**Background**

Hobby and small-trade gem cutters grind and polish flat facets on stones waxed to a metal stick, the dop. They need a bench gem faceting machine: a wet, spinning disc, the lap, and a holder that brings the stone down on it at a set tilt, turn and height. The maker is a small machine shop that will build 200 a year.

**Goals**

- Take standard laps of 152.4 mm with a 12.7 mm bore, and dops with a 6.35 mm shank.
- Turn the lap at any speed up to at least 1,200 rpm, against 0.3 N m of grinding drag.
- Set facets from 0 to 90 degrees. The angle must read to 0.2 degree or finer, and stay within 0.2 degree while a hand presses on the stone with 8 N.
- Turn the stone to 64 equal positions, as the users' cutting diagrams ask, with a fine trim of half a step each way.
- Adjust height finely over at least 12 mm, readable to 0.05 mm or finer.
- Let the cutter lift the stone, inspect it and return it without losing a setting.
- Catch the water dripped on the lap and lead it to one outlet.

**Constraints**

- Set up for cutting, it takes no more than 480 mm in depth, 250 mm in width and 380 mm in height, without its mains cord.
- Mass no more than 8 kg, so that one person can carry it.
- It runs from a grounded 120 V household outlet. Metal frame and electrical enclosures are earthed, and it must not disturb radio reception in the house.
- Wet grit is present throughout use.
- Fitting is by hand, and the shop does not machine parts after they have been assembled.

## Design

**What the stone asks for**

The cutter lowers the stone until something stops it, lifts it, turns it and cuts the next facet. Tilt, turn and height must each lock separately, and lifting must disturb none of them.

The first choice is what carries the holder. A handpiece standing on a platform beside the lap is simple, but its angle changes as the stone wears: 0.5 mm ground away over a 150 mm base is 0.19 degree, nearly the whole allowance. I choose a head on an upright mast. The stone's spindle, the quill, swings on a horizontal axle until a stop screw meets a protractor. The protractor sets the angle and the mast sets the height.

The stone's tip lies 164 mm below the axle. Pressed with 8 N, it loads the tilt with 8 x 0.164 = 1.3 N m. I rate the tilt at 1.5 N m and the lap drive at 0.35 N m.

**Reaching the lap from 0 to 90 degrees**

Along the arm, the stone lies 70 mm from the mast at 0 degrees and 244 mm at 90. With the quill 36 mm to one side, that is 79 and 247 mm from the mast's axis. Even sweeping right across the 152.4 mm lap does not bridge the 168 mm between them, so a fixed mast cannot serve both. The mast therefore stands in a slotted brass foot, 27 to 51 mm from an M8 clamp knob, and slides and swings about it. A second clamp hole, 95 mm further back, serves girdle facets near 90 degrees.

The mast is ground stainless bar, 15.835 mm, running in stock 15.875 mm bushes lined with PTFE. At 45 degrees the 8 N acts 189 mm out and 180 mm up. The mast leans 8 x 189 x 180 / (193,000 x 3,086) = 0.00046 rad, or 0.026 degree. A 12 mm mast would lean 0.08 degree, and with the play below would pass 0.2.

The bushes span 50.4 mm in a brass sleeve, so 0.04 mm of play allows 0.045 degree each way. The quill has 0.02 mm over 41.5 mm, or 0.028 degree each way. Together that is 0.15 degree from end to end.

**Height and angle**

A collar locks on the mast for coarse height. The head rests on a knurled nut on the collar's M20 x 1 thread. Forty ticks make 0.025 mm each, read against a wire. A soft plug in the thread keeps the sweeping head from turning the nut.

The protractor's brass hub turns in the aluminium arm, which is slit below the bore. An M3 knob closes the slit. Finger torque of 0.25 N m gives 0.25 / (0.2 x 0.003) = 420 N. Levered about the top of the bore, that presses each side on the hub with about 750 N, and 2 x 0.15 x 750 x 0.0095 = 2.1 N m. The arm's own stiffness takes some of it, so I count on 1.8. A vernier with ten divisions over nine degrees reads tenths.

The quill's axle runs in two opposed 60 degree cones. A plain bore would need running clearance that shows at the stone. The axle nut takes up play and later wear.

**Turning the stone**

A 64-tooth gear of module 0.6 sits on the quill's tail, and a sprung bronze pawl drops into it. The pawl rides on a carrier that itself turns about the quill. A fine screw pushes the carrier against a spring, which gives the trim without a second gear. The carrier's tongue has room for 3.2 degrees each way; half a step is 2.8.

At the other end, four slit jaws close on the dop under a coned nut.

**Driving a wet lap**

A motor on the lap's own axis would have to give the full 0.35 N m at lap speed, and would sit under the water. A belt at 4 to 1 lets a stock 6,000 rpm sewing machine motor do it with 0.09 N m. Beside the bowl, even with its flats turned that way, the motor would make 188 + 56 = 244 mm and leave 6 mm of the width limit for bracket and clearance, so it stands behind. The belt runs under the deck, inside a cast rib that ends 6 mm above the bench and keeps fingers out.

The stainless spindle runs in two sealed 6001 bearings, 44 mm between centres, in a turned aluminium housing. The upper outer ring is held; the lower one slides, and a wave washer preloads both. A spacer between the inner rings carries the nut's clamping force past the balls.

The housing's seat is at 50 mm and the drain's top edge at 47.5, so water leaves before it reaches the seat. A skirt under the platen hangs 4 mm below the housing's top and throws water clear.

**Mains beside water**

The motor draws about 90 / 120 = 0.75 A, so a 1 A slow fuse carries it and clears a short circuit; the motor's own thermal cut-out guards against overload. A stock wall control sits in a steel wiring box on the motor bracket, behind the bowl and higher than its rim. One stud earths box and bracket, and wires lead on to motor and base. A 0.1 uF X2 capacitor and two 10 uH chokes are there to hold back the brushes' noise.

**Making 200 a year**

The base is sand cast in A356, with 1.5 degrees of draft and stock on pad and boss. Cut from solid, it would start as a block of 408 x 188 x 79 mm, about 16 kg. A die-casting tool is not worth making for 200.

Round pieces are turned from bar. Spindle journal and platen seat are ground between the same centres. The platen's face and bore are cut in one chucking, since it cannot be skimmed on its spindle afterwards. Arm, housing, lever and protractor are milled. The bracket is laser cut and bent from 3 mm steel, and the splash guard is rolled from 0.6 mm sheet and riveted. Motor, control, wiring goods, bearings, bushes, belt, feet, stock knobs and screws are bought.

**Putting it together**

Feet and bearing housing go on the base. The platen is pressed on the bare spindle, and both drop in from above; spacer, wave washer, lower bearing, pulley and nut follow from below. Then come bracket, motor, belt and wiring, then guard and lap. The mast is pressed into its foot and clamped. Collar and nut slide on, and the finished head is lowered last.

**Check against the brief**

- Laps and dops: met. The lap seat is 12.66 mm and the slack jaws are bored 6.38 mm.
- Speed: 6,000 / 4 = 1,500 rpm by ratio. Drag of 0.3 N m at 1,200 rpm takes 38 W from a motor that draws 90 W, so motor and belt may lose 58% at most. To be tested under load; if it falls short, a stronger motor must go in.
- Angle range: met, 0 to 90 degrees, with the mast moved between clamp holes. Reading: met, 0.1 degree.
- Angle held within 0.2 degree: missed by the sum if all the play opens. At 45 degrees mast and play take 0.17 at drawn sizes, the axle's twist 0.03, the dop's bend 0.02 and the quill's 0.03, together 0.25. The 0.04 mm of bush play must come down to about 0.02 and the quill's 0.02 mm to about 0.01, which together save 0.07 degree, and the whole is then to be tested. A bush at the top of its tolerance could give 0.13 mm of play and miss it, so the fitter must pick bushes to the mast. The lock's grip depends on friction and is to be tested.
- Index and trim: met, 64 steps and 3.2 degrees each way.
- Fine height: met, 14.5 mm with the plug still covered, at 0.025 mm a tick.
- Lifting without losing a setting: met, since the quill swings apart from the protractor. Below about 21 degrees it does not sink by itself, and the hand must hold it down.
- Water: met up to about 55 degrees. Missed at the steepest facets, where the guard must come off to clear the quill and spray escapes. Before release the guard must get a way through for the quill that still holds back the spray, so that it can stay on at every angle. An open gap is not enough: with a 10 mm stone at 90 degrees the 20 mm collet nut hangs 5 mm below the lap's top, so the gap would face the rim that throws the water. The gap's width over the quill's sweep, and a flap that closes round the quill without pushing it off its angle, have to be worked out and tried on a wet lap. The model has neither.
- Wet grit: not shown. The spindle bearings are sealed, but quill, tilt cones and height thread are not. Their wear has to be tried in grit, and wipers added where it shows.
- Fitting by hand: met, no step cuts a piece once it is fitted.
- Size: met, about 425 x 225 x 340 mm over the range of angles, with the mast's foot in line with the lap.
- Mass: met, 7.0 kg summed over the pieces.
- Earthing: provided; continuity to be tested on every machine. The wiring box is not watertight, and not every house has a GFCI outlet. Behind a plain plug there would then be only the 1 A fuse, which a shock never blows, so the machine's own cord ends in a GFCI plug that trips at about 5 mA. It is bulkier and costs more. The box's front, with its unsealed wall plate, faces the lap, so it also needs a splash shield, which is not drawn yet.
- Radio disturbance: to be tested.

design.py (build123d, millimetres) builds the pieces and their assembly, and ends with product, the parts list, where each made piece names the folder of its shop programs. Its other words: bodies: what moves as one, the first standing still; joins: how the copies of a body hold; joints: a tree, each at 0 in the pose drawn; after: joints that move first; holds_by: the pair that keeps a setting, or hand, or load; flexible: thin and springy; stops: copies that meet at the end of a range; couples: gears, screws, belts and cables; followers: pushed along until they touch; springs: their two ends; cables: drawn only; order: each copy with the way it comes from, and how far; show: about six seconds of the product at work; comes_out: pulls right out; in_place: wound, tied or threaded where it sits; yearly: how many are made in a year; spec: the ratings, loads, sizes and flows of such a product; turn: leaves its place by turning; tolerances: datums, sizes and fits that matter, by piece. Part 1 of 2:

FILE: design.py
"""Bench gem faceting machine."""
from math import acos, atan2, cos, degrees, hypot, radians, sin, sqrt, tan

from build123d import *


PLAY, TIGHT, PIN_TIGHT = 0.04, 0.04, 0.03  # off the shaft in a running fit, on it in a press fit over and under 10
CLOSE = 0.02  # off the quill, the axle and the protractor's hub, whose play shows at the stone
EDGE, TICK_D, TICK_DEEP, TICK_SHORT, TICK_LONG = 0.5, 1, 0.2, 3, 4.5  # edge breaks, scale ticks

# Base
FOOT_H, UNDER, DECK, PAD, DRAFT = 20, 26, 32, 38, 1.5  # heights over the bench
HALF_W, REAR, CORNER_R = 92, 314, 16
FRONT = [(-HALF_W, -76), (-15, -92), (15, -92), (HALF_W, -76)]
NOTCH = [(-64, REAR), (-69, 296), (-HALF_W, 296)]
PAD_EDGE = [(-HALF_W - 9, 125), (-9, 125), (-9, 192), (-19, 215), (-19, REAR + 9), (-HALF_W - 9, REAR + 9)]  # it ends with the deck
BOWL_R, BOWL_IN_R, FLOOR, RIM, BLEND = 94, 85, 38, 85, 5
REBATE_R, REBATE_Z = 90, 81  # seat of the guard
BOSS_D, BOSS_Z, BOSS_SLOPE, BOSS_BORE, BOLT_R, BOLT_TAP = 66, 50, 0.25, 36, 25, 10  # seat of the bearing housing, above the drain
DRAIN_D, DRAIN_Z, DRAIN_L = 9, 43, 14
FEET = [(x, -62) for x in (-78, 78)] + [(x, 302) for x in (-54, 54)]
FOOT_D, FOOT_BOSS_D, FOOT_SEAT, FOOT_TAP = 20, 18, 5.6, 11
CLAMP_HOLES = [(-68, 166), (-68, 261)]  # the rear one stands the mast back for cutting girdles
MOTOR_X, MOTOR_Y, SLOT_X, SLOT_W, SLOT_Y = 38, 269, 33, 5.5, (216, 294)  # the slots end before the pulley can reach a foot
SHAFT_SLOT = (32, 14)
FENCE = [(0, 0, 74), (MOTOR_X + 35, REAR - 19, 16), (MOTOR_X - 31, REAR - 19, 16)]  # a rib that keeps fingers from the belt
FENCE_T, FENCE_Z, FENCE_GAP = 6, 6, 30
BASE_EARTH, EARTH_TAP = (-28, REAR - 12), 9  # under the pad, out of the sliding bracket's way

# Guard, lap and drive
GUARD_R, GUARD_T, GUARD_H, GUARD_LAP, SEAM = 88.2, 0.6, 50, 14, -79  # overlap and seam in degrees
RIVET_D, RIVET_GRIP, RIVET_Z = 4, 1.3, (12, 41)
LAP_D, LAP_BORE, LAP_T, LAP_TOP, RECESS_D, RECESS = 152.4, 12.7, 8, 112, 79, 1.2  # standard 6 inch lap, 1/2 inch bore
WASHER_D, WASHER_BORE, WASHER_T, SPINDLE_TOP = 37, 10.5, 4, 134
PLATEN_D, PLATEN_T, PLATEN_HUB, SKIRT_D, SKIRT_IN, SKIRT_H = 100, 7, 18, 52, 44, 8  # the long hub stands it square on the spindle
PLATEN_TOP = LAP_TOP - LAP_T
BEARING_IN, BEARING_OUT, BEARING_W = 12, 28, 8  # sealed 6001 bearings
BEARING_SEATS = (BEARING_OUT - 0.01, BEARING_OUT + 0.01)  # JS6 on each: the upper one holds its bearing as M6 does, and the lower bearing slides
HOUSING_D, HOUSING_IN, HOUSING_LOW, HOUSING_TOP, FLANGE_D, FLANGE_T = 38, 24, 30, 82, 62, 5
WAVE_D, WAVE_T, WAVE_H, SPACER_BORE = (23, 27.6), 0.3, 1.4, 12.2  # a wave washer preloads the bearings with 40 N
JOURNAL = (BEARING_IN, HOUSING_LOW + EDGE, HOUSING_TOP)  # ground h5: a push fit in both inner rings, which the nut clamps
PLATEN_SEAT = (LAP_BORE + PIN_TIGHT, PLATEN_TOP - PLATEN_HUB, PLATEN_TOP - EDGE)  # ground between the same centres
SPINDLE_END, SHOULDER_D, PULLEY_BORE, FLAT = FENCE_Z, 16, 10, 0.5
BELT_D, BELT_Z, BIG_PULLEY, SMALL_PULLEY, PULLEY_W, SET_Z = 3, 14, 108, 27, 6, 20.5  # 4 to 1
BIG_HUB, SMALL_HUB, HUB_TOP, VEE = 26, 18, UNDER - 2, 60  # the hubs run clear of the deck

# Motor and speed control
MOTOR_D, MOTOR_FLATS, MOTOR_H, MOTOR_SHAFT = 70, 56, 91, 6.35
SHEET, BEND_R, BRACKET_W, BRACKET_FRONT, BRACKET_H, LIP = 3, 3, 76, -37, 186, 17
BRACKET_BOLTS = [(x, y) for y in (-24, 15) for x in (-SLOT_X, SLOT_X)]
NOTCH_W, MOTOR_SCREWS, MOTOR_EARTH, BOX_SCREW_X = 28, (30, 65), 80, 22
BOX_L, BOX_W, BOX_DEEP, BOX_WALL, BOX_Z, KNOCKOUT = 101.6, 54, 38, 1.5, 185, 22.2  # standard 4 inch handy box
PLATE_L, PLATE_W, PLATE_T, DEVICE_SCREWS, STRAP = 114.3, 69.9, 6, 83.3, 1.2  # standard one-gang wall plate
CORD_D, CORE_D = 7.8, 2.8
EARTH_AT, RING_T, RING_L, TOOTHED_T = (-30, -15, 7), 0.75, 17, 1  # earth stud, ring terminals and toothed washers
FUSE_AT, FUSE_D, FUSE_L = (0, 19, 7.5), 12, 42
X2_AT, X2_SIZE, X2_PITCH = (-9, 1, 4.5), (12, 18, 6), 15  # a capacitor across the supply, behind the fuse, keeps the brushes' noise off the mains
CHOKE_X, CHOKE_Y, CHOKE_Z, CHOKE_D, CHOKE_L = 21, 5, 11, 6, 15  # a choke in each core of the motor lead, soldered in and sleeved
UPRIGHT_HOLES = [*[(0, SHEET + z) for z in (*MOTOR_SCREWS, MOTOR_EARTH)],
                 *[(x, BOX_Z - DECK + y) for x, y in ((-BOX_SCREW_X, 0), (BOX_SCREW_X, 0), EARTH_AT[:2])]]

# Mast
MAST_BORE, MAST_L, TENON_D = 15.875, 262, 14  # 5/8 inch
MAST_D = MAST_BORE - PLAY
SHOE_W, SHOE_T, SHOE_H, SHOE_L, SHOE_SLOT, SHOE_SLOT_W, SHOE_BOSS, SHOE_R = 25, 12, 17, 54, (27, 51), 9, 21, 1.5
MAST_FROM_KNOB, SHOE_TURN, HEAD_TURN = 48, -105, -96  # the mast as set for cutting
COLLAR_D, COLLAR_H, FINE_D, FINE_PITCH, SPIGOT_H, RELIEF = 26, 9, 20, 1, 19, (18.6, 2)
NUT_D, NUT_H, DIAL_D, DIAL_H, NUT_TICKS, NUT_GAP = 25, 20, 23, 5, 40, 1
WIRE_D, WIRE_R, WIRE_IN, WIRE_H, WIRE_BEND = 1.5, 15.5, 9, 20, 2.3
DRAG_D, DRAG_BORE, DRAG_L, DRAG_Z = 3, 2, 2.3, 16  # a soft plug in the collar's thread, hollow so that it can bulge, keeps the sweep of the head from turning the nut
SLEEVE_D, SLEEVE_H, SLEEVE_SEAT = 23, 25, 21
BUSH_D, BUSH_L = 18.26, 12.7  # standard 5/8 x 23/32 x 1/2 inch bushes, lined with PTFE, so that the head follows the nut down

# Head
ARM, ARM_BACK, ARM_FRONT, REACH, ARM_R = 25.4, 17, 97, 80, (12, 8)
ANGLE = 36  # of the quill from upright, as set
SECTOR_R, SECTOR_T, SECTOR_EDGE, SECTOR_LOW, READ_AT = 42, 6, 12, 19, 45
POINTER_T, POINTER_W, POINTER_R, POINTER_H, STOP_TAP = 1, 9, 42.5, 5, 10
LINE_DEEP, LINE_VEE, VERNIER_LINE = 0.2, 60, (0.15, 0.3, 2)  # engraved degree lines; width, depth and length of the vernier's
LOCK_Z, LOCK_L, LOCK_HOLE, LOCK_SLIT, LOCK_NECK = -9.2, 30, (3.4, 23), 2, (14.5, 5)  # the angle knob's M3 stud passes through a neck in the hub and draws the slit arm shut
STOP_AT = Vector((SECTOR_EDGE + 3.5) * sqrt(2), 0).rotate(Axis.Z, 180 + 45 - ANGLE)  # the pointer's screw ends the protractor's turn both ways
HUB_D, HUB_FLANGE_D, HUB_FLANGE_T, AXLE_D, AXLE_SEAT = 19, 23, 1.5, 10, 8
HUB_BORE, CENTRE_VEE, AXLE_CONE, HUB_CONE, CONE_PLAY, TAKE_UP = 10.2, 60, 13, (14, 12), 0.01, 0.6  # the quill tilts on two opposed, greased cones, which the axle nut sets
LEVER_W, LEVER_T, LEVER_L, LEVER_BOSS, GAUGE_AT, GAUGE_D = 11, 10, 51, 18, 43, 5
LEVER_Z = POINTER_T + SECTOR_T + HUB_FLANGE_T + TAKE_UP
POST_AT, POST_D, POST_SEAT, POST_H, POST_SCREW = 33, 10, 6, 7.7, 3.8
QUILL_X, QUILL_Y, QUILL_D, BODY_T, BODY_Z, NOSE_D, NOSE_Z = -10, 36, 10, 20, (-14, 11.5), 18, -30
BODY_TOP, BODY_LOW = QUILL_Y + BODY_T / 2, ARM / 2 + 0.5
CAP_D, CAP_H, CAP_PINS, CAP_PIN_D, CAP_PIN_H = 22, 12, 16, 2.5, 4
AXLE_SET_Y, QUILL_LOCK_Z, QUILL_LOCK_GAP = 21.5, -22, 0.2
THRUST_D, END_PLAY = 11.3, 0.05  # the quill's collar inside its spring takes the stone's thrust
CHEAT_X, CHEAT_Z, LUG_D, FORK_W, FORK_X, CHEAT_PITCH, POCKET_D, POCKET_Y = -15, -1, 16, 6, -9.5, 0.75, 5, -8.5  # from the quill's axis
CHEAT_D, CHEAT_HEAD, CHEAT_NECK, CHEAT_L = 24, 9, (15, 12), 11
GRIP_D, GRIP_Z, CHUCK_D, CHUCK_Z, JAW_Z, JAW_D, CONE_L, SLIT_W, SLIT_L = 15, (-112, -41), 12, -124, -132, (8.2, 10.6), 4.5, 0.8, 26  # the chuck
HANDLE_D, HANDLE_TOP = 20, -72  # a knurled handle, whose weight sinks the quill on its stop
DOP_D, DOP_BORE, DOP_IN, DOP_L, DOP_HEAD, STONE_D, GIRDLE = 6.35, 6.38, 22, 49, (8, 6), 10, 1.5  # a standard 1/4 inch dop slides into the slack jaws
COLLET_D, COLLET_L, COLLET_MOUTH, COLLET_THREAD, COLLET_NOSE = HANDLE_D, 16.5, 8.5, 10.5, 4
CARRIER_T, CARRIER_D, TONGUE, TONGUE_L = 7, 20, (6, 4), 15.5
GEAR_Z, GEAR_T, MODULE, TEETH, GEAR_HUB, GEAR_L, TAIL_D, GEAR_SET = BODY_Z[1] + CARRIER_T, 6, 0.6, 64, 12, 24, 6, 19.5
DRUM_D, DRUM_T, DRUM_RECESS = 42, 8, (34, 2.5)
PIVOT, PIVOT_D, PAWL_T, PAWL_UNDER, PAWL_SPRING_X, LEDGE, LEDGE_Y, SEAT_D, SEAT_Y = (-18, 20.5), 4, 5.9, 17.5, -28, (8, 10), 11.2, 3.8, (8.5, 18.5)
SPRINGS = {  # wire, outside diameter, active coils, free length, fitted length
    "Quill spring": (1.2, 14, 3, 15, NOSE_Z - GRIP_Z[1]),
    "Pawl spring": (0.5, 3.6, 9, 13.5, SEAT_Y[1] - SEAT_Y[0]),
    "Cheater spring": (0.7, 4.6, 4.5, 8.8, -TONGUE[1] / 2 - POCKET_Y),
}


def rod(d, z0, z1, mode=Mode.ADD):
    with Locations((0, 0, (z0 + z1) / 2)):
        Cylinder(d / 2, abs(z1 - z0), mode=mode)


def bore(d, z0, z1):
    rod(d, z0, z1, Mode.SUBTRACT)


def cone(d0, d1, z0, z1, mode=Mode.ADD):
    with Locations((0, 0, (z0 + z1) / 2)):
        Cone(d0 / 2, d1 / 2, z1 - z0, mode=mode)


def hole(d, at, along, depth):
    with Locations(Plane(at, z_dir=along)):
        bore(d, 0, depth)


def centre(wide, narrow, at, along, mode=Mode.ADD):
    """A bearing cone, from its wide end."""
    with Locations(Plane(at, z_dir=along)):
        cone(wide, narrow, 0, (wide - narrow) / 2 / tan(radians(CENTRE_VEE / 2)), mode)


def flat(d, z, length, side=1):
    """A flat for a set screw, on a shaft."""
    with Locations((side * (d - FLAT), 0, z)):
        Box(d, d, length, mode=Mode.SUBTRACT)


def rims(part, *circles):
    """The round edges given as (diameter, z)."""
    return [e for e in part.edges().filter_by(GeomType.CIRCLE) for d, z in circles if abs(2 * e.radius - d) < 1e-3 and (e.arc_center - Vector(0, 0, z)).length < 1e-3]


def corners(sketch, *points):
    return [sketch.vertices().sort_by_distance((*p, 0))[0] for p in points]


def band(*circles):
    """The convex outline round circles (x, y, r), which are given anticlockwise."""
    normals = [atan2(y1 - y0, x1 - x0) - acos((r0 - r1) / hypot(x1 - x0, y1 - y0)) for (x0, y0, r0), (x1, y1, r1) in zip(circles, circles[1:] + circles[:1])]
    with BuildSketch() as outline:
        with BuildLine():
            arcs = [CenterArc((x, y), r, degrees(a), degrees(b - a) % 360) for (x, y, r), a, b in zip(circles, normals[-1:] + normals, normals)]
            for before, after in zip(arcs, arcs[1:] + arcs[:1]):
                Line(before @ 1, after @ 0)
        make_face()
    return outline.face()


def tick_spots(d, angles):
    return [Vector(d / 2 + TICK_D / 2 - TICK_DEEP, 0).rotate(Axis.Z, a) for a in angles]


def ticks(d, angles, z, way, every):
    """A scale on a rim, from its edge at z, with a long tick at every so many."""
    for length, marks in ((TICK_SHORT, angles), (TICK_LONG, angles[::every])):
        with Locations(*tick_spots(d, marks)):
            bore(TICK_D, z, z + way * length)


NUT_SCALE = [360 * k / NUT_TICKS for k in range(NUT_TICKS)]
DRUM_SCALE = [360 * k / TEETH for k in range(TEETH)]
VERNIER = [0.9 * (5 - k) for k in range(11)]  # ten divisions over nine degrees: it reads tenths
ANGLE_SCALE = [(READ_AT + VERNIER[0] + ANGLE - a, TICK_SHORT if a % 5 else TICK_LONG) for a in range(100)]  # each degree's place and length, to the vernier's end at 90
VERNIER_Y = [SECTOR_R * sin(radians(a)) for a in VERNIER]
HOUSING_BOLTS = [(BOLT_R * cos(radians(a)), BOLT_R * sin(radians(a))) for a in (45, 135, 225, 315)]


# Base and drive
def make_casting(stock=0):
    """The base before machining, parted at the deck, with stock on the pad and the boss."""
    lean = tan(radians(DRAFT))
    with BuildPart() as casting:
        with BuildSketch(Plane.XY.offset(DECK)) as deck:
            Polygon(*FRONT, (HALF_W, REAR), *NOTCH, align=None)
            fillet(corners(deck, FRONT[0], FRONT[3], (HALF_W, REAR), NOTCH[2]), CORNER_R)
            fillet(corners(deck, *NOTCH[:2]), BLEND)
        extrude(amount=UNDER - DECK, taper=DRAFT)
        with BuildPart(mode=Mode.PRIVATE) as blends:
            rod(3 * REAR, UNDER, DECK)
            cone(2 * BOWL_R, 2 * (BOWL_R - lean * 2 * BLEND), DECK, DECK + 2 * BLEND)
            with BuildSketch(Plane.XY.offset(DECK)) as pad:
                Polygon(*PAD_EDGE, align=None)
                fillet(corners(pad, *PAD_EDGE[1:4]), CORNER_R)
            extrude(amount=PAD + stock - DECK, taper=DRAFT)
            fillet([e for wire in blends.faces().filter_by_position(Axis.Z, DECK - 0.1, DECK + 0.1)[0].inner_wires() for e in wire.edges()], BLEND)
            extrude(deck.sketch, 2 * BLEND, taper=DRAFT, mode=Mode.INTERSECT)
        add(blends.part)
        with BuildSketch(Plane.XZ) as bowl:
            boss_foot = (BOSS_D / 2 + BOSS_SLOPE * (BOSS_Z - FLOOR), FLOOR)
            Polygon((0, DECK), (BOWL_IN_R, DECK), (BOWL_IN_R + 1, UNDER), (BOWL_R - lean * (DECK - UNDER), UNDER), (BOWL_R, DECK), (BOWL_R - lean * (RIM - DECK), RIM),
                    (BOWL_IN_R + lean * (RIM - FLOOR), RIM), (BOWL_IN_R, FLOOR), boss_foot, (BOSS_D / 2 - BOSS_SLOPE * stock, BOSS_Z + stock), (0, BOSS_Z + stock), align=None)
            fillet(corners(bowl, (BOWL_IN_R, FLOOR), (BOWL_IN_R, DECK), boss_foot), 3)
            fillet(corners(bowl, (BOWL_R, RIM)), 1.5)
        bore(2 * BOWL_IN_R + 4, UNDER, RIM)
        revolve(axis=Axis.Z)
        with Locations(*FEET):
            cone(FOOT_BOSS_D - 1, FOOT_BOSS_D, FOOT_H, UNDER)
        fillet(casting.edges().filter_by(GeomType.CIRCLE).filter_by(lambda e: abs(2 * e.radius - FOOT_BOSS_D) < 1e-3), 2)
        with BuildSketch(Plane.XY.offset(DECK)):
            add(band(*FENCE))
            add(band(*[(x, y, r - FENCE_T) for x, y, r in FENCE]), mode=Mode.SUBTRACT)
            with Locations((FEET[3][0], REAR)):
                Rectangle(FENCE_GAP, FENCE_GAP, mode=Mode.SUBTRACT)  # a foot fills this gap
        extrude(amount=FENCE_Z - DECK, taper=DRAFT)
        fillet(casting.edges(Select.NEW), 2)
    return casting.part


def make_base():
    with BuildPart() as base:
        add(make_casting())
        bore(2 * REBATE_R, REBATE_Z, RIM)
        bore(BOSS_BORE, DECK, BOSS_Z)
        with Locations(*HOUSING_BOLTS):
            bore(5, BOSS_Z - BOLT_TAP, BOSS_Z)
        with Locations(BASE_EARTH):
            bore(4, UNDER, UNDER + EARTH_TAP)
        with Locations(*CLAMP_HOLES):
            bore(8, UNDER, PAD)
        with Locations(*FEET[:2]):
            bore(5, FOOT_H, FLOOR)
        with Locations(*FEET[2:]):
            bore(5, FOOT_H, FOOT_H + FOOT_TAP)
        with BuildSketch(Plane.XY.offset(UNDER)):
            with Locations(*[(MOTOR_X + x, sum(SLOT_Y) / 2) for x in (-SLOT_X, SLOT_X)]):
                SlotCenterToCenter(SLOT_Y[1] - SLOT_Y[0], SLOT_W, rotation=90)
            with Locations((MOTOR_X, MOTOR_Y)):
                SlotOverall(*SHAFT_SLOT, rotation=90)
        extrude(amount=DECK - UNDER, mode=Mode.SUBTRACT)
        hole(DRAIN_D, (0, -BOWL_R, DRAIN_Z), (0, 1, 0), DRAIN_L)
    return base.part


def guard_spot(angle):
    """A point on the inside of the guard's first half turn."""
    return Vector(GUARD_R, 0).rotate(Axis.Z, angle)


def make_splash_guard():
    # Two rolled half turns; the second is wider, so that its end laps over the first.
    with BuildPart() as guard:
        with BuildSketch():
            with BuildLine():
                for t in (0, GUARD_T):
                    CenterArc((0, 0), GUARD_R + t, GUARD_LAP, -180 - GUARD_LAP)
                    CenterArc((GUARD_T / 2 + 0.02, 0), GUARD_R + GUARD_T / 2 + 0.02 + t, 180, -180)
                Line(guard_spot(GUARD_LAP), guard_spot(GUARD_LAP) * (1 + GUARD_T / GUARD_R))
                Line((GUARD_R + GUARD_T + 0.04, 0), (GUARD_R + 2 * GUARD_T + 0.04, 0))
            make_face()
        extrude(amount=GUARD_H)
        for z in RIVET_Z:
            hole(RIVET_D + 0.1, guard_spot(GUARD_LAP / 2) * 0.98 + Vector(0, 0, z), guard_spot(GUARD_LAP / 2), 5)
    return guard.part


def make_bearing_housing():
    upper, lower = BEARING_SEATS
    with BuildPart() as housing:
        rod(BOSS_BORE - 0.1, HOUSING_LOW, BOSS_Z)
        rod(FLANGE_D, BOSS_Z, BOSS_Z + FLANGE_T)
        rod(HOUSING_D, BOSS_Z + FLANGE_T, HOUSING_TOP)
        bore(HOUSING_IN, HOUSING_LOW, HOUSING_TOP)
        bore(lower, HOUSING_LOW, HOUSING_LOW + BEARING_W + WAVE_H)
        bore(upper, HOUSING_TOP - BEARING_W, HOUSING_TOP)
        chamfer(rims(housing, (BOSS_BORE - 0.1, HOUSING_LOW), (HOUSING_D, HOUSING_TOP), (lower, HOUSING_LOW), (upper, HOUSING_TOP)), EDGE)
        with Locations(*HOUSING_BOLTS):
            bore(5.5, BOSS_Z, BOSS_Z + FLANGE_T)
    return housing.part


def make_spindle(stock=0):
    """The spindle, with stock on the diameters that are ground."""
    pulley, register = BELT_Z - PULLEY_W / 2, LAP_TOP - 2
    with BuildPart() as spindle:
        rod(8, SPINDLE_END, pulley + 2)  # M8
        rod(PULLEY_BORE - 0.02, pulley + 2, HOUSING_LOW + EDGE)
        for d, *ends in (JOURNAL, PLATEN_SEAT):
            rod(d + stock, *ends)
        rod(SHOULDER_D, HOUSING_TOP, PLATEN_TOP - PLATEN_HUB)
        rod(LAP_BORE - PLAY, PLATEN_TOP - EDGE, register)
        rod(10, register, SPINDLE_TOP)  # M10
        chamfer(rims(spindle, (8, SPINDLE_END), (10, SPINDLE_TOP)), 1)
        chamfer(rims(spindle, (BEARING_IN + stock, HOUSING_LOW + EDGE), (LAP_BORE - PLAY, register)), EDGE)
        cone(0, 3, SPINDLE_TOP - 2.6, SPINDLE_TOP, Mode.SUBTRACT)  # centre hole
        flat(PULLEY_BORE, SET_Z, 6)
    return spindle.part


def make_bearing_spacer():
    """It stands between the inner rings, so that the spindle nut's force passes no balls."""
    return make_ring(SPACER_BORE, SHOULDER_D, HOUSING_TOP - HOUSING_LOW - 2 * BEARING_W)


def make_platen():
    skirt = -PLATEN_HUB - SKIRT_H
    with BuildPart() as platen:
        rod(PLATEN_D, -PLATEN_T, 0)
        rod(SKIRT_D, skirt, -PLATEN_T)
        bore(SKIRT_IN, skirt, -PLATEN_HUB)
        bore(LAP_BORE, -PLATEN_HUB, 0)
        chamfer(rims(platen, (PLATEN_D, 0), (PLATEN_D, -PLATEN_T), (SKIRT_D, skirt), (LAP_BORE, -PLATEN_HUB)), EDGE)
    return platen.part


def make_lap():
    with BuildPart() as lap:
        rod(LAP_D, 0, LAP_T)
        bore(RECESS_D, LAP_T - RECESS, LAP_T)
        bore(LAP_BORE, 0, LAP_T)
        chamfer(rims(lap, (LAP_D, 0), (LAP_D, LAP_T)), EDGE)
    return lap.part


def make_lap_washer():
    with BuildPart() as washer:
        rod(WASHER_D, 0, WASHER_T)
        bore(WASHER_BORE, 0, WASHER_T)
        chamfer(rims(washer, (WASHER_D, WASHER_T)), EDGE)
    return washer.part

def belt_groove(pitch_d):
    """Radius and half width at the root and over the mouth of the vee that the belt wedges in."""
    flank = radians(VEE / 2)
    return [(pitch_d / 2 + rise, BELT_D / 2 / cos(flank) + rise * tan(flank)) for rise in (-2, 1.5)]

def pulley(pitch_d, hub_d, shaft_d):
    """A grooved pulley with its hub upward and a hole for an M4 set screw."""
    with BuildPart() as wheel:
        rod(pitch_d + 2, BELT_Z - PULLEY_W / 2, BELT_Z + PULLEY_W / 2)
        rod(hub_d, BELT_Z, HUB_TOP)
        (root, narrow), (mouth, wide) = belt_groove(pitch_d)
        with BuildSketch(Plane.XZ), Locations((0, BELT_Z)):
            Polygon((root, -narrow), (mouth, -wide), (mouth, wide), (root, narrow), align=None)
        revolve(axis=Axis.Z, mode=Mode.SUBTRACT)
        bore(shaft_d, 0, HUB_TOP)
        hole(4, (0, 0, SET_Z), (1, 0, 0), hub_d / 2)
    return wheel.part


def make_spindle_pulley():
    with BuildPart() as wheel:
        add(pulley(BIG_PULLEY, BIG_HUB, PULLEY_BORE))
        rod(SHOULDER_D, HUB_TOP, HOUSING_LOW)  # bears on the inner ring
        bore(PULLEY_BORE, HUB_TOP, HOUSING_LOW)
    return wheel.part


def make_motor_pulley():
    return pulley(SMALL_PULLEY, SMALL_HUB, MOTOR_SHAFT)


def make_motor_bracket():
    back = MOTOR_FLATS / 2
    with BuildPart() as bracket:
        with BuildSketch(Plane.YZ) as side:
            Polygon((BRACKET_FRONT, 0), (back + SHEET, 0), (back + SHEET, BRACKET_H - SHEET), (back + LIP, BRACKET_H - SHEET), (back + LIP, BRACKET_H),
                    (back, BRACKET_H), (back, SHEET), (BRACKET_FRONT, SHEET), align=None)
            fillet(corners(side, (back, SHEET), (back + SHEET, BRACKET_H - SHEET)), BEND_R)
            fillet(corners(side, (back + SHEET, 0), (back, BRACKET_H)), BEND_R + SHEET)
        extrude(amount=BRACKET_W / 2, both=True)
        with BuildSketch():
            with Locations((0, BRACKET_FRONT)):
                SlotCenterToCenter(-2 * BRACKET_FRONT, NOTCH_W, rotation=90)
            with Locations(*BRACKET_BOLTS):
                Circle(2.25)
        extrude(amount=SHEET, mode=Mode.SUBTRACT)
        for x, z in UPRIGHT_HOLES:
            hole(4.5, (x, back, z), (0, 1, 0), SHEET)
    return bracket.part


# Mast
def make_mast():
    with BuildPart() as mast:
        rod(MAST_D, 0, MAST_L)
        rod(TENON_D + TIGHT, 1 - SHOE_H, 0)
        chamfer(rims(mast, (MAST_D, MAST_L), (TENON_D + TIGHT, 1 - SHOE_H)), 0.8)
    return mast.part


def make_mast_foot():
    with BuildPart() as foot:
        with BuildSketch():
            with Locations((SHOE_L / 2, 0)):
                SlotCenterToCenter(SHOE_L, SHOE_W)
            with Locations((sum(SHOE_SLOT) / 2, 0)):
                SlotCenterToCenter(SHOE_SLOT[1] - SHOE_SLOT[0], SHOE_SLOT_W, mode=Mode.SUBTRACT)
        extrude(amount=SHOE_T)
        fillet(foot.faces().sort_by(Axis.Z)[-1].outer_wire().edges(), SHOE_R)
        rod(SHOE_BOSS, SHOE_T, SHOE_H)
        fillet(rims(foot, (SHOE_BOSS, SHOE_H)), SHOE_R)
        bore(TENON_D, 0, SHOE_H)
    return foot.part


def make_height_collar():
    with BuildPart() as collar:
        rod(COLLAR_D, -COLLAR_H, 0)
        rod(FINE_D, RELIEF[1], SPIGOT_H)  # M20 x 1
        rod(RELIEF[0], 0, RELIEF[1])
        bore(MAST_BORE, -COLLAR_H, SPIGOT_H)
        chamfer(rims(collar, (COLLAR_D, -COLLAR_H), (COLLAR_D, 0), (FINE_D, SPIGOT_H)), EDGE)
        hole(4, (0, 0, -COLLAR_H / 2), (0, -1, 0), COLLAR_D)
        hole(DRAG_D - 0.1, (0, 0, DRAG_Z), (1, 0, 0), FINE_D)
        hole(WIRE_D + 0.05, (0, WIRE_IN, -COLLAR_H / 2), (0, 1, 0), COLLAR_D)
    return collar.part


def make_height_pointer():
    with BuildPart() as wire:
        with BuildLine(Plane.YZ) as path:
            FilletPolyline((WIRE_IN + 0.2, 0), (WIRE_R, 0), (WIRE_R, WIRE_H), radius=WIRE_BEND)
        with BuildSketch(Plane((0, WIRE_IN + 0.2, 0), z_dir=(0, 1, 0))):
            Circle(WIRE_D / 2)
        sweep(path=path.wire())
    return wire.part


def make_height_nut():
    with BuildPart() as nut:
        rod(DIAL_D, 0, DIAL_H)
        rod(NUT_D, DIAL_H, NUT_H)  # knurled
        bore(FINE_D, 0, NUT_H)
        chamfer(rims(nut, (NUT_D, DIAL_H), (NUT_D, NUT_H)), EDGE)
        ticks(DIAL_D, NUT_SCALE, 0, 1, 4)
    return nut.part


def make_sleeve():
    with BuildPart() as sleeve:
        rod(SLEEVE_D, 0, SLEEVE_H)
        rod(SLEEVE_SEAT + TIGHT, -ARM, 0)
        bore(BUSH_D, -ARM, SLEEVE_H)
        chamfer(rims(sleeve, (SLEEVE_D, SLEEVE_H), (SLEEVE_SEAT + TIGHT, -ARM)), EDGE)
    return sleeve.part


# Head
def make_arm():
    with BuildPart() as arm:
        with BuildSketch() as plan:
            with Locations(((ARM_FRONT - ARM_BACK) / 2, 0)):
                Rectangle(ARM_FRONT + ARM_BACK, ARM)
            for end, radius in zip((0, -1), ARM_R):
                fillet(plan.vertices().group_by(Axis.X)[end], radius)
            Circle(SLEEVE_SEAT / 2, mode=Mode.SUBTRACT)
        extrude(amount=ARM / 2, both=True)
        hole(HUB_D, (REACH, -ARM / 2, 0), (0, 1, 0), ARM)
        with Locations((REACH, 0, -ARM / 2)):
            Box(LOCK_SLIT, ARM, ARM / 2, mode=Mode.SUBTRACT)
        for d, depth in (LOCK_HOLE, (3, LOCK_L + 3)):
            hole(d, (ARM_FRONT, 0, LOCK_Z), (-1, 0, 0), depth)
        hole(4, (REACH + STOP_AT.X, -ARM / 2, STOP_AT.Y), (0, 1, 0), STOP_TAP)
    return arm.part


def pointer_outline(tip):
    """The pointer in the flat: an eye on the hub, a lug for its screw and a finger along x."""
    lug = STOP_AT.rotate(Axis.Z, -READ_AT)
    with BuildSketch() as blank:
        add(band((0, 0, SECTOR_EDGE), (lug.X, lug.Y, 6)))
        Rectangle(tip, POINTER_W, align=(Align.MIN, Align.CENTER))
        Circle(HUB_D / 2 + 0.15, mode=Mode.SUBTRACT)
        with Locations(lug):
            Circle(2.25, mode=Mode.SUBTRACT)
    return blank.sketch


def make_angle_pointer():
    t = POINTER_T
    with BuildPart() as pointer:
        extrude(pointer_outline(POINTER_R - t), t, dir=(0, 0, 1))
        with BuildSketch(Plane.XZ) as tab:
            Polygon((POINTER_R - 2 * t, 0), (POINTER_R + t, 0), (POINTER_R + t, POINTER_H), (POINTER_R, POINTER_H), (POINTER_R, t), (POINTER_R - 2 * t, t), align=None)
            fillet(corners(tab, (POINTER_R, t)), t)
            fillet(corners(tab, (POINTER_R + t, 0)), 2 * t)
        extrude(amount=POINTER_W / 2, both=True)
        width, depth, length = VERNIER_LINE
        with Locations(*[(POINTER_R + t, y, POINTER_H) for y in VERNIER_Y]):
            Box(2 * depth, width, 2 * length, mode=Mode.SUBTRACT)
    return pointer.part


def make_protractor():
    with BuildPart() as sector:
        with BuildSketch() as face:
            Circle(SECTOR_R)
            with Locations((-SECTOR_EDGE, -SECTOR_LOW)):
                Rectangle(2 * SECTOR_R, 2 * SECTOR_R, align=(Align.MIN, Align.MIN), mode=Mode.INTERSECT)
            fillet(face.vertices(), 1)
            Circle(HUB_D / 2, mode=Mode.SUBTRACT)
        extrude(amount=SECTOR_T)
        half = 2 * LINE_DEEP * tan(radians(LINE_VEE / 2))
        for length in (TICK_SHORT, TICK_LONG):
            with BuildSketch(Plane.XY.offset(SECTOR_T)), Locations(*[Rot(0, 0, a) * Pos(SECTOR_R, 0) for a, line in ANGLE_SCALE if line == length]):
                Polygon((-LINE_DEEP, 0), (LINE_DEEP, -half), (LINE_DEEP, half), align=None)
            extrude(amount=-length, mode=Mode.SUBTRACT)
    return sector.part


def make_protractor_hub():
    middle, top = -POINTER_T - ARM / 2, SECTOR_T + HUB_FLANGE_T
    seat = middle - BODY_LOW
    with BuildPart() as hub:
        rod(HUB_FLANGE_D, SECTOR_T, top)
        rod(HUB_D + TIGHT, 0, SECTOR_T)
        rod(HUB_D - CLOSE, seat + TAKE_UP, 0)
        chamfer(rims(hub, (HUB_D - CLOSE, seat + TAKE_UP)), EDGE)
        rod(HUB_CONE[0] - CONE_PLAY, seat, seat + TAKE_UP)
        centre(HUB_CONE[0] - CONE_PLAY, HUB_CONE[1], (0, 0, seat), (0, 0, -1))
        with BuildSketch(Plane.XY.offset(middle)):
            Circle(HUB_D)
            Circle(LOCK_NECK[0] / 2, mode=Mode.SUBTRACT)
        extrude(amount=LOCK_NECK[1] / 2, both=True, mode=Mode.SUBTRACT)
        bore(HUB_BORE, 2 * seat, top)
        centre(AXLE_CONE, HUB_BORE, (0, 0, top), (0, 0, -1), Mode.SUBTRACT)
    return hub.part


def make_axle():
    lever, top = -ARM / 2 - LEVER_Z, BODY_TOP + CAP_H
    with BuildPart() as axle:
        rod(AXLE_SEAT + PIN_TIGHT, lever - LEVER_T, lever)
        rod(AXLE_CONE - CONE_PLAY, lever, lever + TAKE_UP)
        centre(AXLE_CONE - CONE_PLAY, AXLE_D, (0, 0, lever + TAKE_UP), (0, 0, 1))
        rod(AXLE_D, lever, BODY_LOW)
        rod(AXLE_SEAT - CLOSE, BODY_LOW, top)  # it ends in M8; the housing slides here as the cones are set, and its screw then locks it
        chamfer(rims(axle, (AXLE_SEAT + PIN_TIGHT, lever - LEVER_T), (AXLE_SEAT - CLOSE, top)), 0.8)
        flat(AXLE_SEAT, AXLE_SET_Y, 6)
    return axle.part


def make_axle_nut():
    with BuildPart() as nut:
        rod(CAP_D, 0, CAP_H)
        bore(AXLE_SEAT, 0, CAP_H)
        chamfer(rims(nut, (CAP_D, CAP_H)), EDGE)
        with GridLocations(CAP_PINS, 0, 2, 1):
            bore(CAP_PIN_D, CAP_H - CAP_PIN_H, CAP_H)  # for a pin spanner
    return nut.part


def make_stop_lever():
    with BuildPart() as lever:
        with BuildSketch():
            add(band((0, 0, LEVER_BOSS / 2), (LEVER_L - LEVER_W / 2, 0, LEVER_W / 2)))
            Circle(AXLE_SEAT / 2, mode=Mode.SUBTRACT)
            with Locations((POST_AT, 0)):
                Circle(POST_SEAT / 2, mode=Mode.SUBTRACT)
        extrude(amount=LEVER_T)
        hole(GAUGE_D, (GAUGE_AT, -LEVER_W, LEVER_T / 2), (0, 1, 0), 2 * LEVER_W)  # socket for the 5 mm rod of a gauge holder
        hole(4, (GAUGE_AT, 0, LEVER_T / 2), (1, 0, 0), LEVER_W)
    return lever.part


def make_stop_post():
    with BuildPart() as post:
        rod(POST_D, -POST_H, 0)
        rod(POST_SEAT + PIN_TIGHT, 0, LEVER_T - 1)
        chamfer(rims(post, (POST_D, -POST_H), (POST_SEAT + PIN_TIGHT, LEVER_T - 1)), EDGE)
        hole(3, (-POST_D, 0, -POST_SCREW), (1, 0, 0), 2 * POST_D)
    return post.part


def housing_outline():
    """The quill housing seen along its axle: x across the quill, y along it."""
    rear, front = BODY_Z[1] - 2, BODY_Z[0] + 2
    return band((0, 0, CAP_D / 2), (QUILL_X + 8, rear, 2), (QUILL_X - 8, rear, 2), (QUILL_X + CHEAT_X, CHEAT_Z, LUG_D / 2), (QUILL_X - 12, front, 2), (QUILL_X + 12, front, 2))


def make_quill_housing():
    cheater = (QUILL_X + CHEAT_X, QUILL_Y, CHEAT_Z)
    with BuildPart() as housing:
        with BuildSketch(Plane.XZ.offset(-BODY_TOP)):
            add(housing_outline())
        extrude(amount=BODY_T)
        with BuildSketch(Plane.XZ.offset(-BODY_TOP)):
            Circle(CAP_D / 2)
        extrude(amount=BODY_TOP - BODY_LOW)
        with Locations((QUILL_X, QUILL_Y)):
            rod(NOSE_D, NOSE_Z, BODY_Z[0])
            bore(QUILL_D, NOSE_Z, BODY_Z[1])
        with Locations((QUILL_X + FORK_X, QUILL_Y)):
            Box(LUG_D, FORK_W, 2 * BODY_T, align=(Align.MAX, Align.CENTER, Align.CENTER), mode=Mode.SUBTRACT)
        hole(AXLE_SEAT, (0, 0, 0), (0, 1, 0), BODY_TOP)
        centre(HUB_CONE[0], AXLE_SEAT, (0, BODY_LOW, 0), (0, 1, 0), Mode.SUBTRACT)
        hole(6, cheater, (0, 1, 0), BODY_T)
        hole(POCKET_D, cheater, (0, -1, 0), -POCKET_Y)
        hole(4, (0, AXLE_SET_Y, 0), (1, 0, 0), CAP_D)
        hole(3, (QUILL_X, QUILL_Y, QUILL_LOCK_Z), (1, 0, 0), NOSE_D / 2)
    return housing.part


def make_quill():
    with BuildPart() as quill:
        rod(TAIL_D - 0.02, GEAR_Z - 0.2, GEAR_Z + GEAR_L)
        rod(QUILL_D - CLOSE, GRIP_Z[1], GEAR_Z - 0.2)
        rod(THRUST_D, GRIP_Z[1], NOSE_Z - END_PLAY)
        rod(GRIP_D, *GRIP_Z)
        rod(HANDLE_D, GRIP_Z[0], HANDLE_TOP)  # knurled
        rod(CHUCK_D, CHUCK_Z, GRIP_Z[0])  # M12 x 1
        rod(JAW_D[1], JAW_Z + CONE_L, CHUCK_Z)
        cone(*JAW_D, JAW_Z, JAW_Z + CONE_L)
        chamfer(rims(quill, (TAIL_D - 0.02, GEAR_Z + GEAR_L), (HANDLE_D, HANDLE_TOP), (HANDLE_D, GRIP_Z[0]), (CHUCK_D, CHUCK_Z)), EDGE)
        bore(DOP_BORE, JAW_Z, JAW_Z + SLIT_L)
        cone(DOP_BORE - 0.3, 0, JAW_Z + SLIT_L, JAW_Z + SLIT_L + 1.1, Mode.SUBTRACT)  # drill point
        with Locations((0, 0, JAW_Z)):
            for turn in (0, 90):
                Box(HANDLE_D, SLIT_W, 2 * SLIT_L, rotation=(0, 0, turn), mode=Mode.SUBTRACT)
        flat(TAIL_D, GEAR_Z + GEAR_SET, 4, -1)
    return quill.part


COLLET_SEAT = CONE_L * (COLLET_MOUTH - JAW_D[0]) / (JAW_D[1] - JAW_D[0])  # where the nut's cone meets the jaws'
COLLET_DRAW = CONE_L * (DOP_BORE - DOP_D + 0.02) / (JAW_D[1] - JAW_D[0])  # and how much further it is screwed, to squeeze them on the dop


def make_collet_nut():
    with BuildPart() as nut:
        rod(COLLET_D, 0, COLLET_L)  # knurled
        chamfer(rims(nut, (COLLET_D, 0)), COLLET_NOSE)
        chamfer(rims(nut, (COLLET_D, COLLET_L)), EDGE)
        cone(*JAW_D, -COLLET_SEAT, CONE_L - COLLET_SEAT, Mode.SUBTRACT)
        bore(CHUCK_D - 1, CONE_L - COLLET_SEAT, COLLET_L)
        bore(CHUCK_D, COLLET_L - COLLET_THREAD, COLLET_L)  # M12 x 1
    return nut.part


def make_dop():
    with BuildPart() as dop:
        rod(DOP_D, 0, DOP_L)
        rod(DOP_HEAD[0], 0, DOP_HEAD[1])
        chamfer(rims(dop, (DOP_D, DOP_L), (DOP_HEAD[0], DOP_HEAD[1])), EDGE)
    return dop.part


STONE_H = GIRDLE + STONE_D / 2 * tan(radians(ANGLE))


def make_stone():
    with BuildPart() as stone:
        rod(STONE_D, -GIRDLE, 0)
        cone(0, STONE_D, -STONE_H, -GIRDLE)
    return stone.part


def carrier_outline():
    x, y = PAWL_SPRING_X - LEDGE[0] / 2 + 2, LEDGE[1] / 2 - 2
    return band((0, 0, CARRIER_D / 2), (*PIVOT, 5), (x, LEDGE_Y + y, 2), (x, LEDGE_Y - y, 2), (CHEAT_X - 1, 0, 5))


def make_pawl_carrier():
    with BuildPart() as carrier:
        extrude(carrier_outline(), CARRIER_T, dir=(0, 0, 1))
        with BuildSketch(Plane.XY.offset(CARRIER_T)):
            with Locations((PAWL_SPRING_X, LEDGE_Y)):
                RectangleRounded(*LEDGE, 2)
        extrude(amount=GEAR_T)
        with BuildSketch():
            with Locations((CHEAT_X, 0)):
                Rectangle(*TONGUE)
        extrude(amount=-TONGUE_L)
        bore(QUILL_D, 0, CARRIER_T)
        with Locations(PIVOT):
            bore(3, 0, CARRIER_T)
        hole(SEAT_D, (PAWL_SPRING_X, SEAT_Y[0], CARRIER_T + PAWL_T / 2), (0, 1, 0), LEDGE[1])
    return carrier.part


def make_pawl():
    pitch = MODULE * TEETH / 2
    flank = [(0.77 * MODULE + rise * tan(radians(20)), pitch + rise) for rise in (-0.8 * MODULE, 3.8, 7.8)]  # a rack tooth
    rounded = [flank[2], (PIVOT[0], 25.5), (-34, 24), (-34, PAWL_UNDER), (-23, PAWL_UNDER), (-16, 15), (-10, 21.5), (-flank[1][0], flank[1][1])]
    with BuildPart() as pawl:
        with BuildSketch() as side:
            Polygon(flank[0], *rounded, (-flank[0][0], flank[0][1]), align=None)
            fillet(corners(side, *rounded), 2)
            with Locations(PIVOT):
                Circle(PIVOT_D / 2, mode=Mode.SUBTRACT)
        extrude(amount=PAWL_T)
        hole(SEAT_D, (PAWL_SPRING_X, SEAT_Y[1], PAWL_T / 2), (0, -1, 0), 2)
    return pawl.part


def make_cheater_screw():
    head = CHEAT_L + CHEAT_NECK[1]
    with BuildPart() as screw:
        rod(6, 0, CHEAT_L)  # M6 x 0.75
        rod(CHEAT_NECK[0], CHEAT_L, head)
        rod(CHEAT_D, head, head + CHEAT_HEAD)  # knurled
        chamfer(rims(screw, (6, 0)), 1.5)
        chamfer(rims(screw, (CHEAT_NECK[0], CHEAT_L), (CHEAT_D, head), (CHEAT_D, head + CHEAT_HEAD)), 0.8)
    return screw.part


def make_gear_blank():
    with BuildPart() as blank:
        rod(MODULE * (TEETH + 2), 0, GEAR_T)
        rod(GEAR_HUB + TIGHT, GEAR_T, GEAR_L)
        rod(GEAR_HUB + 6, GEAR_T, GEAR_T + EDGE)
        bore(TAIL_D, 0, GEAR_L)
        chamfer(rims(blank, (GEAR_HUB + TIGHT, GEAR_L)), EDGE)
    return blank.part


def make_index_gear():
    pitch = MODULE * TEETH / 2
    involute = lambda r: degrees(tan(a := acos(pitch * cos(radians(20)) / r)) - a)
    left, right = [[Vector(r, 0).rotate(Axis.Z, side * (90 / TEETH + involute(r) - involute(pitch)) + 180 / TEETH)
                    for r in (pitch - 1.25 * MODULE, pitch, pitch + 1.25 * MODULE)] for side in (1, -1)]
    with BuildSketch() as gap:
        with BuildLine():
            ThreePointArc(*left), ThreePointArc(*right), Line(left[0], right[0]), Line(left[2], right[2])
        make_face()
    with BuildPart() as gear:
        add(make_gear_blank())
        with BuildSketch():
            with PolarLocations(0, TEETH):
                add(gap.sketch)
        extrude(amount=GEAR_T, mode=Mode.SUBTRACT)
        hole(3, (0, 0, GEAR_SET), (-1, 0, 0), GEAR_HUB)
    return gear.part


def make_index_drum():
    with BuildPart() as drum:
        rod(DRUM_D, 0, DRUM_T)
        bore(DRUM_RECESS[0], DRUM_T - DRUM_RECESS[1], DRUM_T)
        bore(GEAR_HUB, 0, DRUM_T)
        chamfer(rims(drum, (DRUM_D, DRUM_T)), EDGE)
        ticks(DRUM_D, DRUM_SCALE, 0, 1, 4)
    return drum.part


def make_spring(name):
    wire, outer, _, _, fitted = SPRINGS[name]
    with BuildPart() as spring:
        rod(outer, 0, fitted)
        bore(outer - 2 * wire, 0, fitted)
    return spring.part

# Bought parts
def make_screw(d, length, head_d, head_h, drive="cross"):
    with BuildPart() as screw:
        rod(d, -length, 0)
        if head_h:
            rod(head_d, 0, head_h)
            fillet(rims(screw, (head_d, head_h)), head_h / (10 if drive == "hex" else 2))
        with BuildSketch(Plane.XY.offset(head_h)):
            if drive == "cross":
                Rectangle(d, d / 5), Rectangle(d / 5, d)
            elif drive == "slot":
                Rectangle(head_d, 0.3 * d)
            else:
                RegularPolygon(d * (0.38 if head_h else 0.25), 6, major_radius=False)
        extrude(amount=-d / (4 if drive == "slot" else 2), mode=Mode.SUBTRACT)
    return screw.part


def make_nut(d, flats, height):
    with BuildPart() as nut:
        with BuildSketch():
            RegularPolygon(flats / 2, 6, major_radius=False)
            Circle(d / 2, mode=Mode.SUBTRACT)
        extrude(amount=height)
        cone(flats + 3.5 * height, flats, 0, height, Mode.INTERSECT)
    return nut.part


def make_bolt():
    with BuildPart() as bolt:
        add(make_nut(4, 7, 2.8))
        rod(4, -16, 2.8)
    return bolt.part


def make_rod(d, length):
    with BuildPart() as plain:
        rod(d, -length / 2, length / 2)
    return plain.part


def make_flange_nut():
    with BuildPart() as nut:
        add(make_nut(4, 7, 4.6))
        rod(10, 0, 0.8)
        cone(10, 7, 0.8, 1.5)
        bore(4, 0, 4.6)
    return nut.part


def make_ring(inside, outside, height):
    with BuildPart() as ring:
        rod(outside, 0, height)
        bore(inside, 0, height)
    return ring.part


def make_outer_ring():
    with BuildPart() as ring:
        add(make_ring(17.2, BEARING_OUT, BEARING_W))
        bore(HOUSING_IN, 0, 0.3)
        bore(HOUSING_IN, BEARING_W - 0.3, BEARING_W)
    return ring.part


def make_wave_washer():
    rise = (WAVE_H - WAVE_T) / 2
    edges = [Edge.make_spline([Vector(d / 2, 0, rise + rise * cos(radians(3 * a))).rotate(Axis.Z, a) for a in range(0, 360, 10)], periodic=True) for d in WAVE_D]
    with BuildPart() as washer:
        extrude(Face.make_surface_from_curves(*edges), amount=WAVE_T, dir=(0, 0, 1))
    return washer.part


def make_rivet():
    with BuildPart() as rivet:
        with BuildSketch(Plane.XZ):
            with BuildLine():
                Polyline((3.5, 0), (RIVET_D / 2, 0), (RIVET_D / 2, -RIVET_GRIP), (3.5, -RIVET_GRIP))
                RadiusArc((3.5, -RIVET_GRIP), (0, -RIVET_GRIP - 2.4), 3.8)
                Line((0, -RIVET_GRIP - 2.4), (0, 2.4))
                RadiusArc((0, 2.4), (3.5, 0), 3.8)
            make_face()
        revolve(axis=Axis.Z)
    return rivet.part


def make_lobed_knob(d, lobes, hub_h, grip_h, stud, length):
    with BuildPart() as knob:
        with BuildSketch(Plane.XY.offset(hub_h)) as grip:
            Circle(d / 2)
            with PolarLocations(0.72 * d, lobes):
                Circle(d / 4, mode=Mode.SUBTRACT)
        extrude(amount=grip_h)
        fillet(knob.faces().sort_by(Axis.Z)[-1].edges(), d / 25)
        rod(2 * stud, 0, hub_h)
        rod(0.7 * d, hub_h / 2, hub_h)
        rod(stud, -length, 0)
    return knob.part


def make_thumb_screw():
    with BuildPart() as screw:
        rod(12, 0, 2.5)
        chamfer(screw.edges().filter_by(GeomType.CIRCLE), 0.3)
        rod(3, -6, 0)
    return screw.part


def make_shoulder_screw():
    with BuildPart() as screw:
        with Locations((0, 0, 6)):
            add(make_screw(3, 13, 7, 3, "hex"))
        rod(PIVOT_D - 0.02, 0, 6)
    return screw.part


def make_rubber_foot():
    with BuildPart() as foot:
        cone(FOOT_D - 3, FOOT_D, 0, FOOT_H)
        fillet(rims(foot, (FOOT_D - 3, 0)), 1.5)
        bore(5.3, 0, FOOT_H)
        bore(11, 0, FOOT_H - FOOT_SEAT)
    return foot.part


def make_belt():
    with BuildPart() as belt:
        path = Pos(0, 0, BELT_Z) * band((0, 0, BIG_PULLEY / 2), (MOTOR_X, MOTOR_Y, SMALL_PULLEY / 2)).outer_wire()
        with BuildSketch(Plane(path @ 0, z_dir=path % 0)):
            Circle(BELT_D / 2)
        sweep(path=path)
    return belt.part


def make_motor():
    with BuildPart() as motor:
        rod(MOTOR_D, 3.5, MOTOR_H)
        fillet(rims(motor, (MOTOR_D, 3.5), (MOTOR_D, MOTOR_H)), 6)
        rod(40, 0, 3.5)
        Box(MOTOR_D, MOTOR_FLATS, 2 * MOTOR_H, mode=Mode.INTERSECT)
        with GridLocations(0, MOTOR_FLATS, 1, 2), Locations((0, 0, MOTOR_H)):
            Box(MOTOR_D, 6, 6, rotation=(45, 0, 0), mode=Mode.SUBTRACT)  # bevels over the flats
        cone(26, 20, MOTOR_H, MOTOR_H + 6)  # bearing cap
        with GridLocations(50, 0, 2, 1), Locations((0, 0, MOTOR_H)):
            add(make_screw(3, 2, 6, 2))  # tie bolts
        bore(MOTOR_SHAFT + 0.05, 0, 20)
        for z in (*MOTOR_SCREWS, MOTOR_EARTH):
            hole(4, (0, MOTOR_FLATS / 2, z), (0, -1, 0), 8)
    return motor.part


def make_motor_label():
    with BuildPart() as label:
        Box(34, 40, 0.8, align=(Align.CENTER, Align.CENTER, Align.MIN))
        with Locations((0, 0, 0.8)):
            Box(31, 37, 0.6, mode=Mode.SUBTRACT)  # leaves a raised border
        with GridLocations(28, 0, 2, 1):
            rod(2.5, 0, 1.4)
    return label.part


def make_motor_shaft():
    with BuildPart() as shaft:
        rod(MOTOR_SHAFT, BELT_Z - PULLEY_W / 2, DECK + SHEET + 20)
        flat(MOTOR_SHAFT, BELT_Z, 22)
    return shaft.part


def make_wiring_box():
    with BuildPart() as box:
        with BuildSketch():
            RectangleRounded(BOX_L, BOX_W, 10)
        extrude(amount=BOX_DEEP)
        fillet(box.edges().group_by(Axis.Z)[0], 4)
        offset(amount=-BOX_WALL, openings=box.faces().sort_by(Axis.Z)[-1])
        with GridLocations(BOX_L - 14, 0, 2, 1), Locations((0, 0, BOX_DEEP - 1.5)):
            Box(13, 10, 3)  # ears
        with GridLocations(DEVICE_SCREWS, 0, 2, 1):
            bore(3.5, BOX_DEEP - 3, BOX_DEEP)
        with GridLocations(2 * BOX_SCREW_X, 0, 2, 1):
            bore(4.5, 0, BOX_WALL)
        with Locations(EARTH_AT[:2]):
            rod(10, 0, EARTH_AT[2])
            bore(4, 0, EARTH_AT[2])
        for side in (-1, 1):
            hole(KNOCKOUT, (side * BOX_L / 2, 0, BOX_DEEP / 2), (-side, 0, 0), BOX_WALL)
            for x in (-29, 0, 29):
                hole(KNOCKOUT, (x, side * BOX_W / 2, BOX_DEEP / 2), (0, -side, 0), 0.8)
    return box.part


def make_cord_bush(cord, spout=5):
    with BuildPart() as bush:
        rod(25, 0, 5)
        fillet(rims(bush, (25, 5)), 1.5)
        rod(KNOCKOUT - 0.1, -BOX_WALL, 0)
        cone(KNOCKOUT - 2, KNOCKOUT + 1, -7, -BOX_WALL)
        rod(cord + 3, 0, spout)
        bore(cord, -7, spout)
    return bush.part


def make_speed_control():
    with BuildPart() as control:
        Box(BOX_L + 2, 22, STRAP, align=(Align.CENTER, Align.CENTER, Align.MIN))
        Box(52, 42, 20, align=(Align.CENTER, Align.CENTER, Align.MAX))
        with GridLocations(DEVICE_SCREWS, 0, 2, 1):
            bore(4, 0, STRAP)
        with GridLocations(30, 0, 2, 1), Locations((0, 10)):
            rod(6, -22, -20)  # line and load terminals
        bore(6.05, -10, STRAP)
    return control.part


def make_control_shaft(d=6):
    with BuildPart() as shaft:
        rod(d, -10, 18)
        with Locations((0, 3, 13)):
            Box(6, 3, 10, mode=Mode.SUBTRACT)
    return shaft.part


def make_wall_plate():
    with BuildPart() as plate:
        with BuildSketch():
            Rectangle(PLATE_L, PLATE_W)
        extrude(amount=PLATE_T)
        chamfer(plate.edges().group_by(Axis.Z)[-1], 3.5)
        fillet(plate.edges().filter_by_position(Axis.Z, PLATE_T - 0.1, PLATE_T), 4)
        Box(PLATE_L - 8, PLATE_W - 8, 2 * (PLATE_T - 2.5), mode=Mode.SUBTRACT)
        with GridLocations(DEVICE_SCREWS, 0, 2, 1):
            rod(10, STRAP, PLATE_T)
            bore(3.8, 0, PLATE_T)
            cone(3.8, 7, PLATE_T - 1.6, PLATE_T, Mode.SUBTRACT)
        bore(10, 0, PLATE_T)
        with Locations((0, 25, PLATE_T)):
            Box(0.8, 8, 0.6, mode=Mode.SUBTRACT)  # the mark for off
    return plate.part


def make_plate_screw():
    with BuildPart() as screw:
        rod(3.5, -12.7, 0)
        cone(3.5, 7, -1.75, 0)
        Box(8, 0.9, 1.8, rotation=(0, 0, 50), mode=Mode.SUBTRACT)
    return screw.part


def make_speed_knob():
    with BuildPart() as knob:
        cone(38, 34, PLATE_T + 1, PLATE_T + 17)
        fillet(rims(knob, (34, PLATE_T + 17)), 1)
        cone(27, 30, PLATE_T + 16, PLATE_T + 17, Mode.SUBTRACT)
        with Locations((0, 17.5, PLATE_T + 9)):
            Box(2, 3, 16)  # pointer rib
        add(make_control_shaft(5.99), mode=Mode.SUBTRACT)
    return knob.part


def make_earth_terminal():
    with BuildPart() as terminal:
        add(make_ring(4.3, 8, RING_T))
        with Locations((5.5, 0, RING_T / 2)):
            Box(5, 3, RING_T)
        with Locations(Plane((0, 0, 1.65), z_dir=(1, 0, 0))):
            rod(4.3, 7, RING_L)
    return terminal.part


def make_capacitor():
    with BuildPart() as capacitor:
        Box(*X2_SIZE)
        fillet(capacitor.edges().filter_by(Axis.X), EDGE)
    return capacitor.part


def make_wire_nut():
    with BuildPart() as nut:
        cone(10, 6, 0, 16)
        bore(6, 0, 8)
    return nut.part


def make_plug():
    with BuildPart() as plug:
        for z, size in ((0, (40, 36, 6)), (52, (40, 36, 6)), (62, (15, 13, 5))):
            with BuildSketch(Plane.XY.offset(z)):
                RectangleRounded(*size)
        loft(ruled=True)
        cone(12.5, 10, 62, 80)
        for z in (65, 70, 75):
            rod(14, z, z + 2.5)  # ribs of the cord's sleeve
        with GridLocations(16, 0, 2, 1), Locations((0, 18, 30)):
            Box(9, 2, 6)  # test and reset buttons
        add(make_plug_pins(), mode=Mode.SUBTRACT)
    return plug.part


def make_plug_pins():
    with BuildPart() as pins:  # NEMA 5-15P
        with Locations((0, 5.2)), GridLocations(12.7, 0, 2, 1):
            Box(1.5, 6.35, 2 * 17.5)
            rod(7, 12, 17.5)  # crimps, moulded in
        with Locations((0, -6.7)):
            rod(4.75, -20.6, 17.5)
            rod(7, 12, 17.5)
        hole(3.2, (-10, 5.2, -12), (1, 0, 0), 20)
    return pins.part


# Where the groups stand
STONE_Z = JAW_Z + DOP_IN - DOP_L
AXLE_Z = LAP_TOP + 0.02 - (STONE_Z - STONE_H) * cos(radians(ANGLE)) - QUILL_X * sin(radians(ANGLE))
AT_FOOT = Pos(*CLAMP_HOLES[0], PAD) * Rot(0, 0, SHOE_TURN) * Pos(-MAST_FROM_KNOB, 0)
AT_HEAD = Pos(AT_FOOT.position.X, AT_FOOT.position.Y, AXLE_Z) * Rot(0, 0, HEAD_TURN)
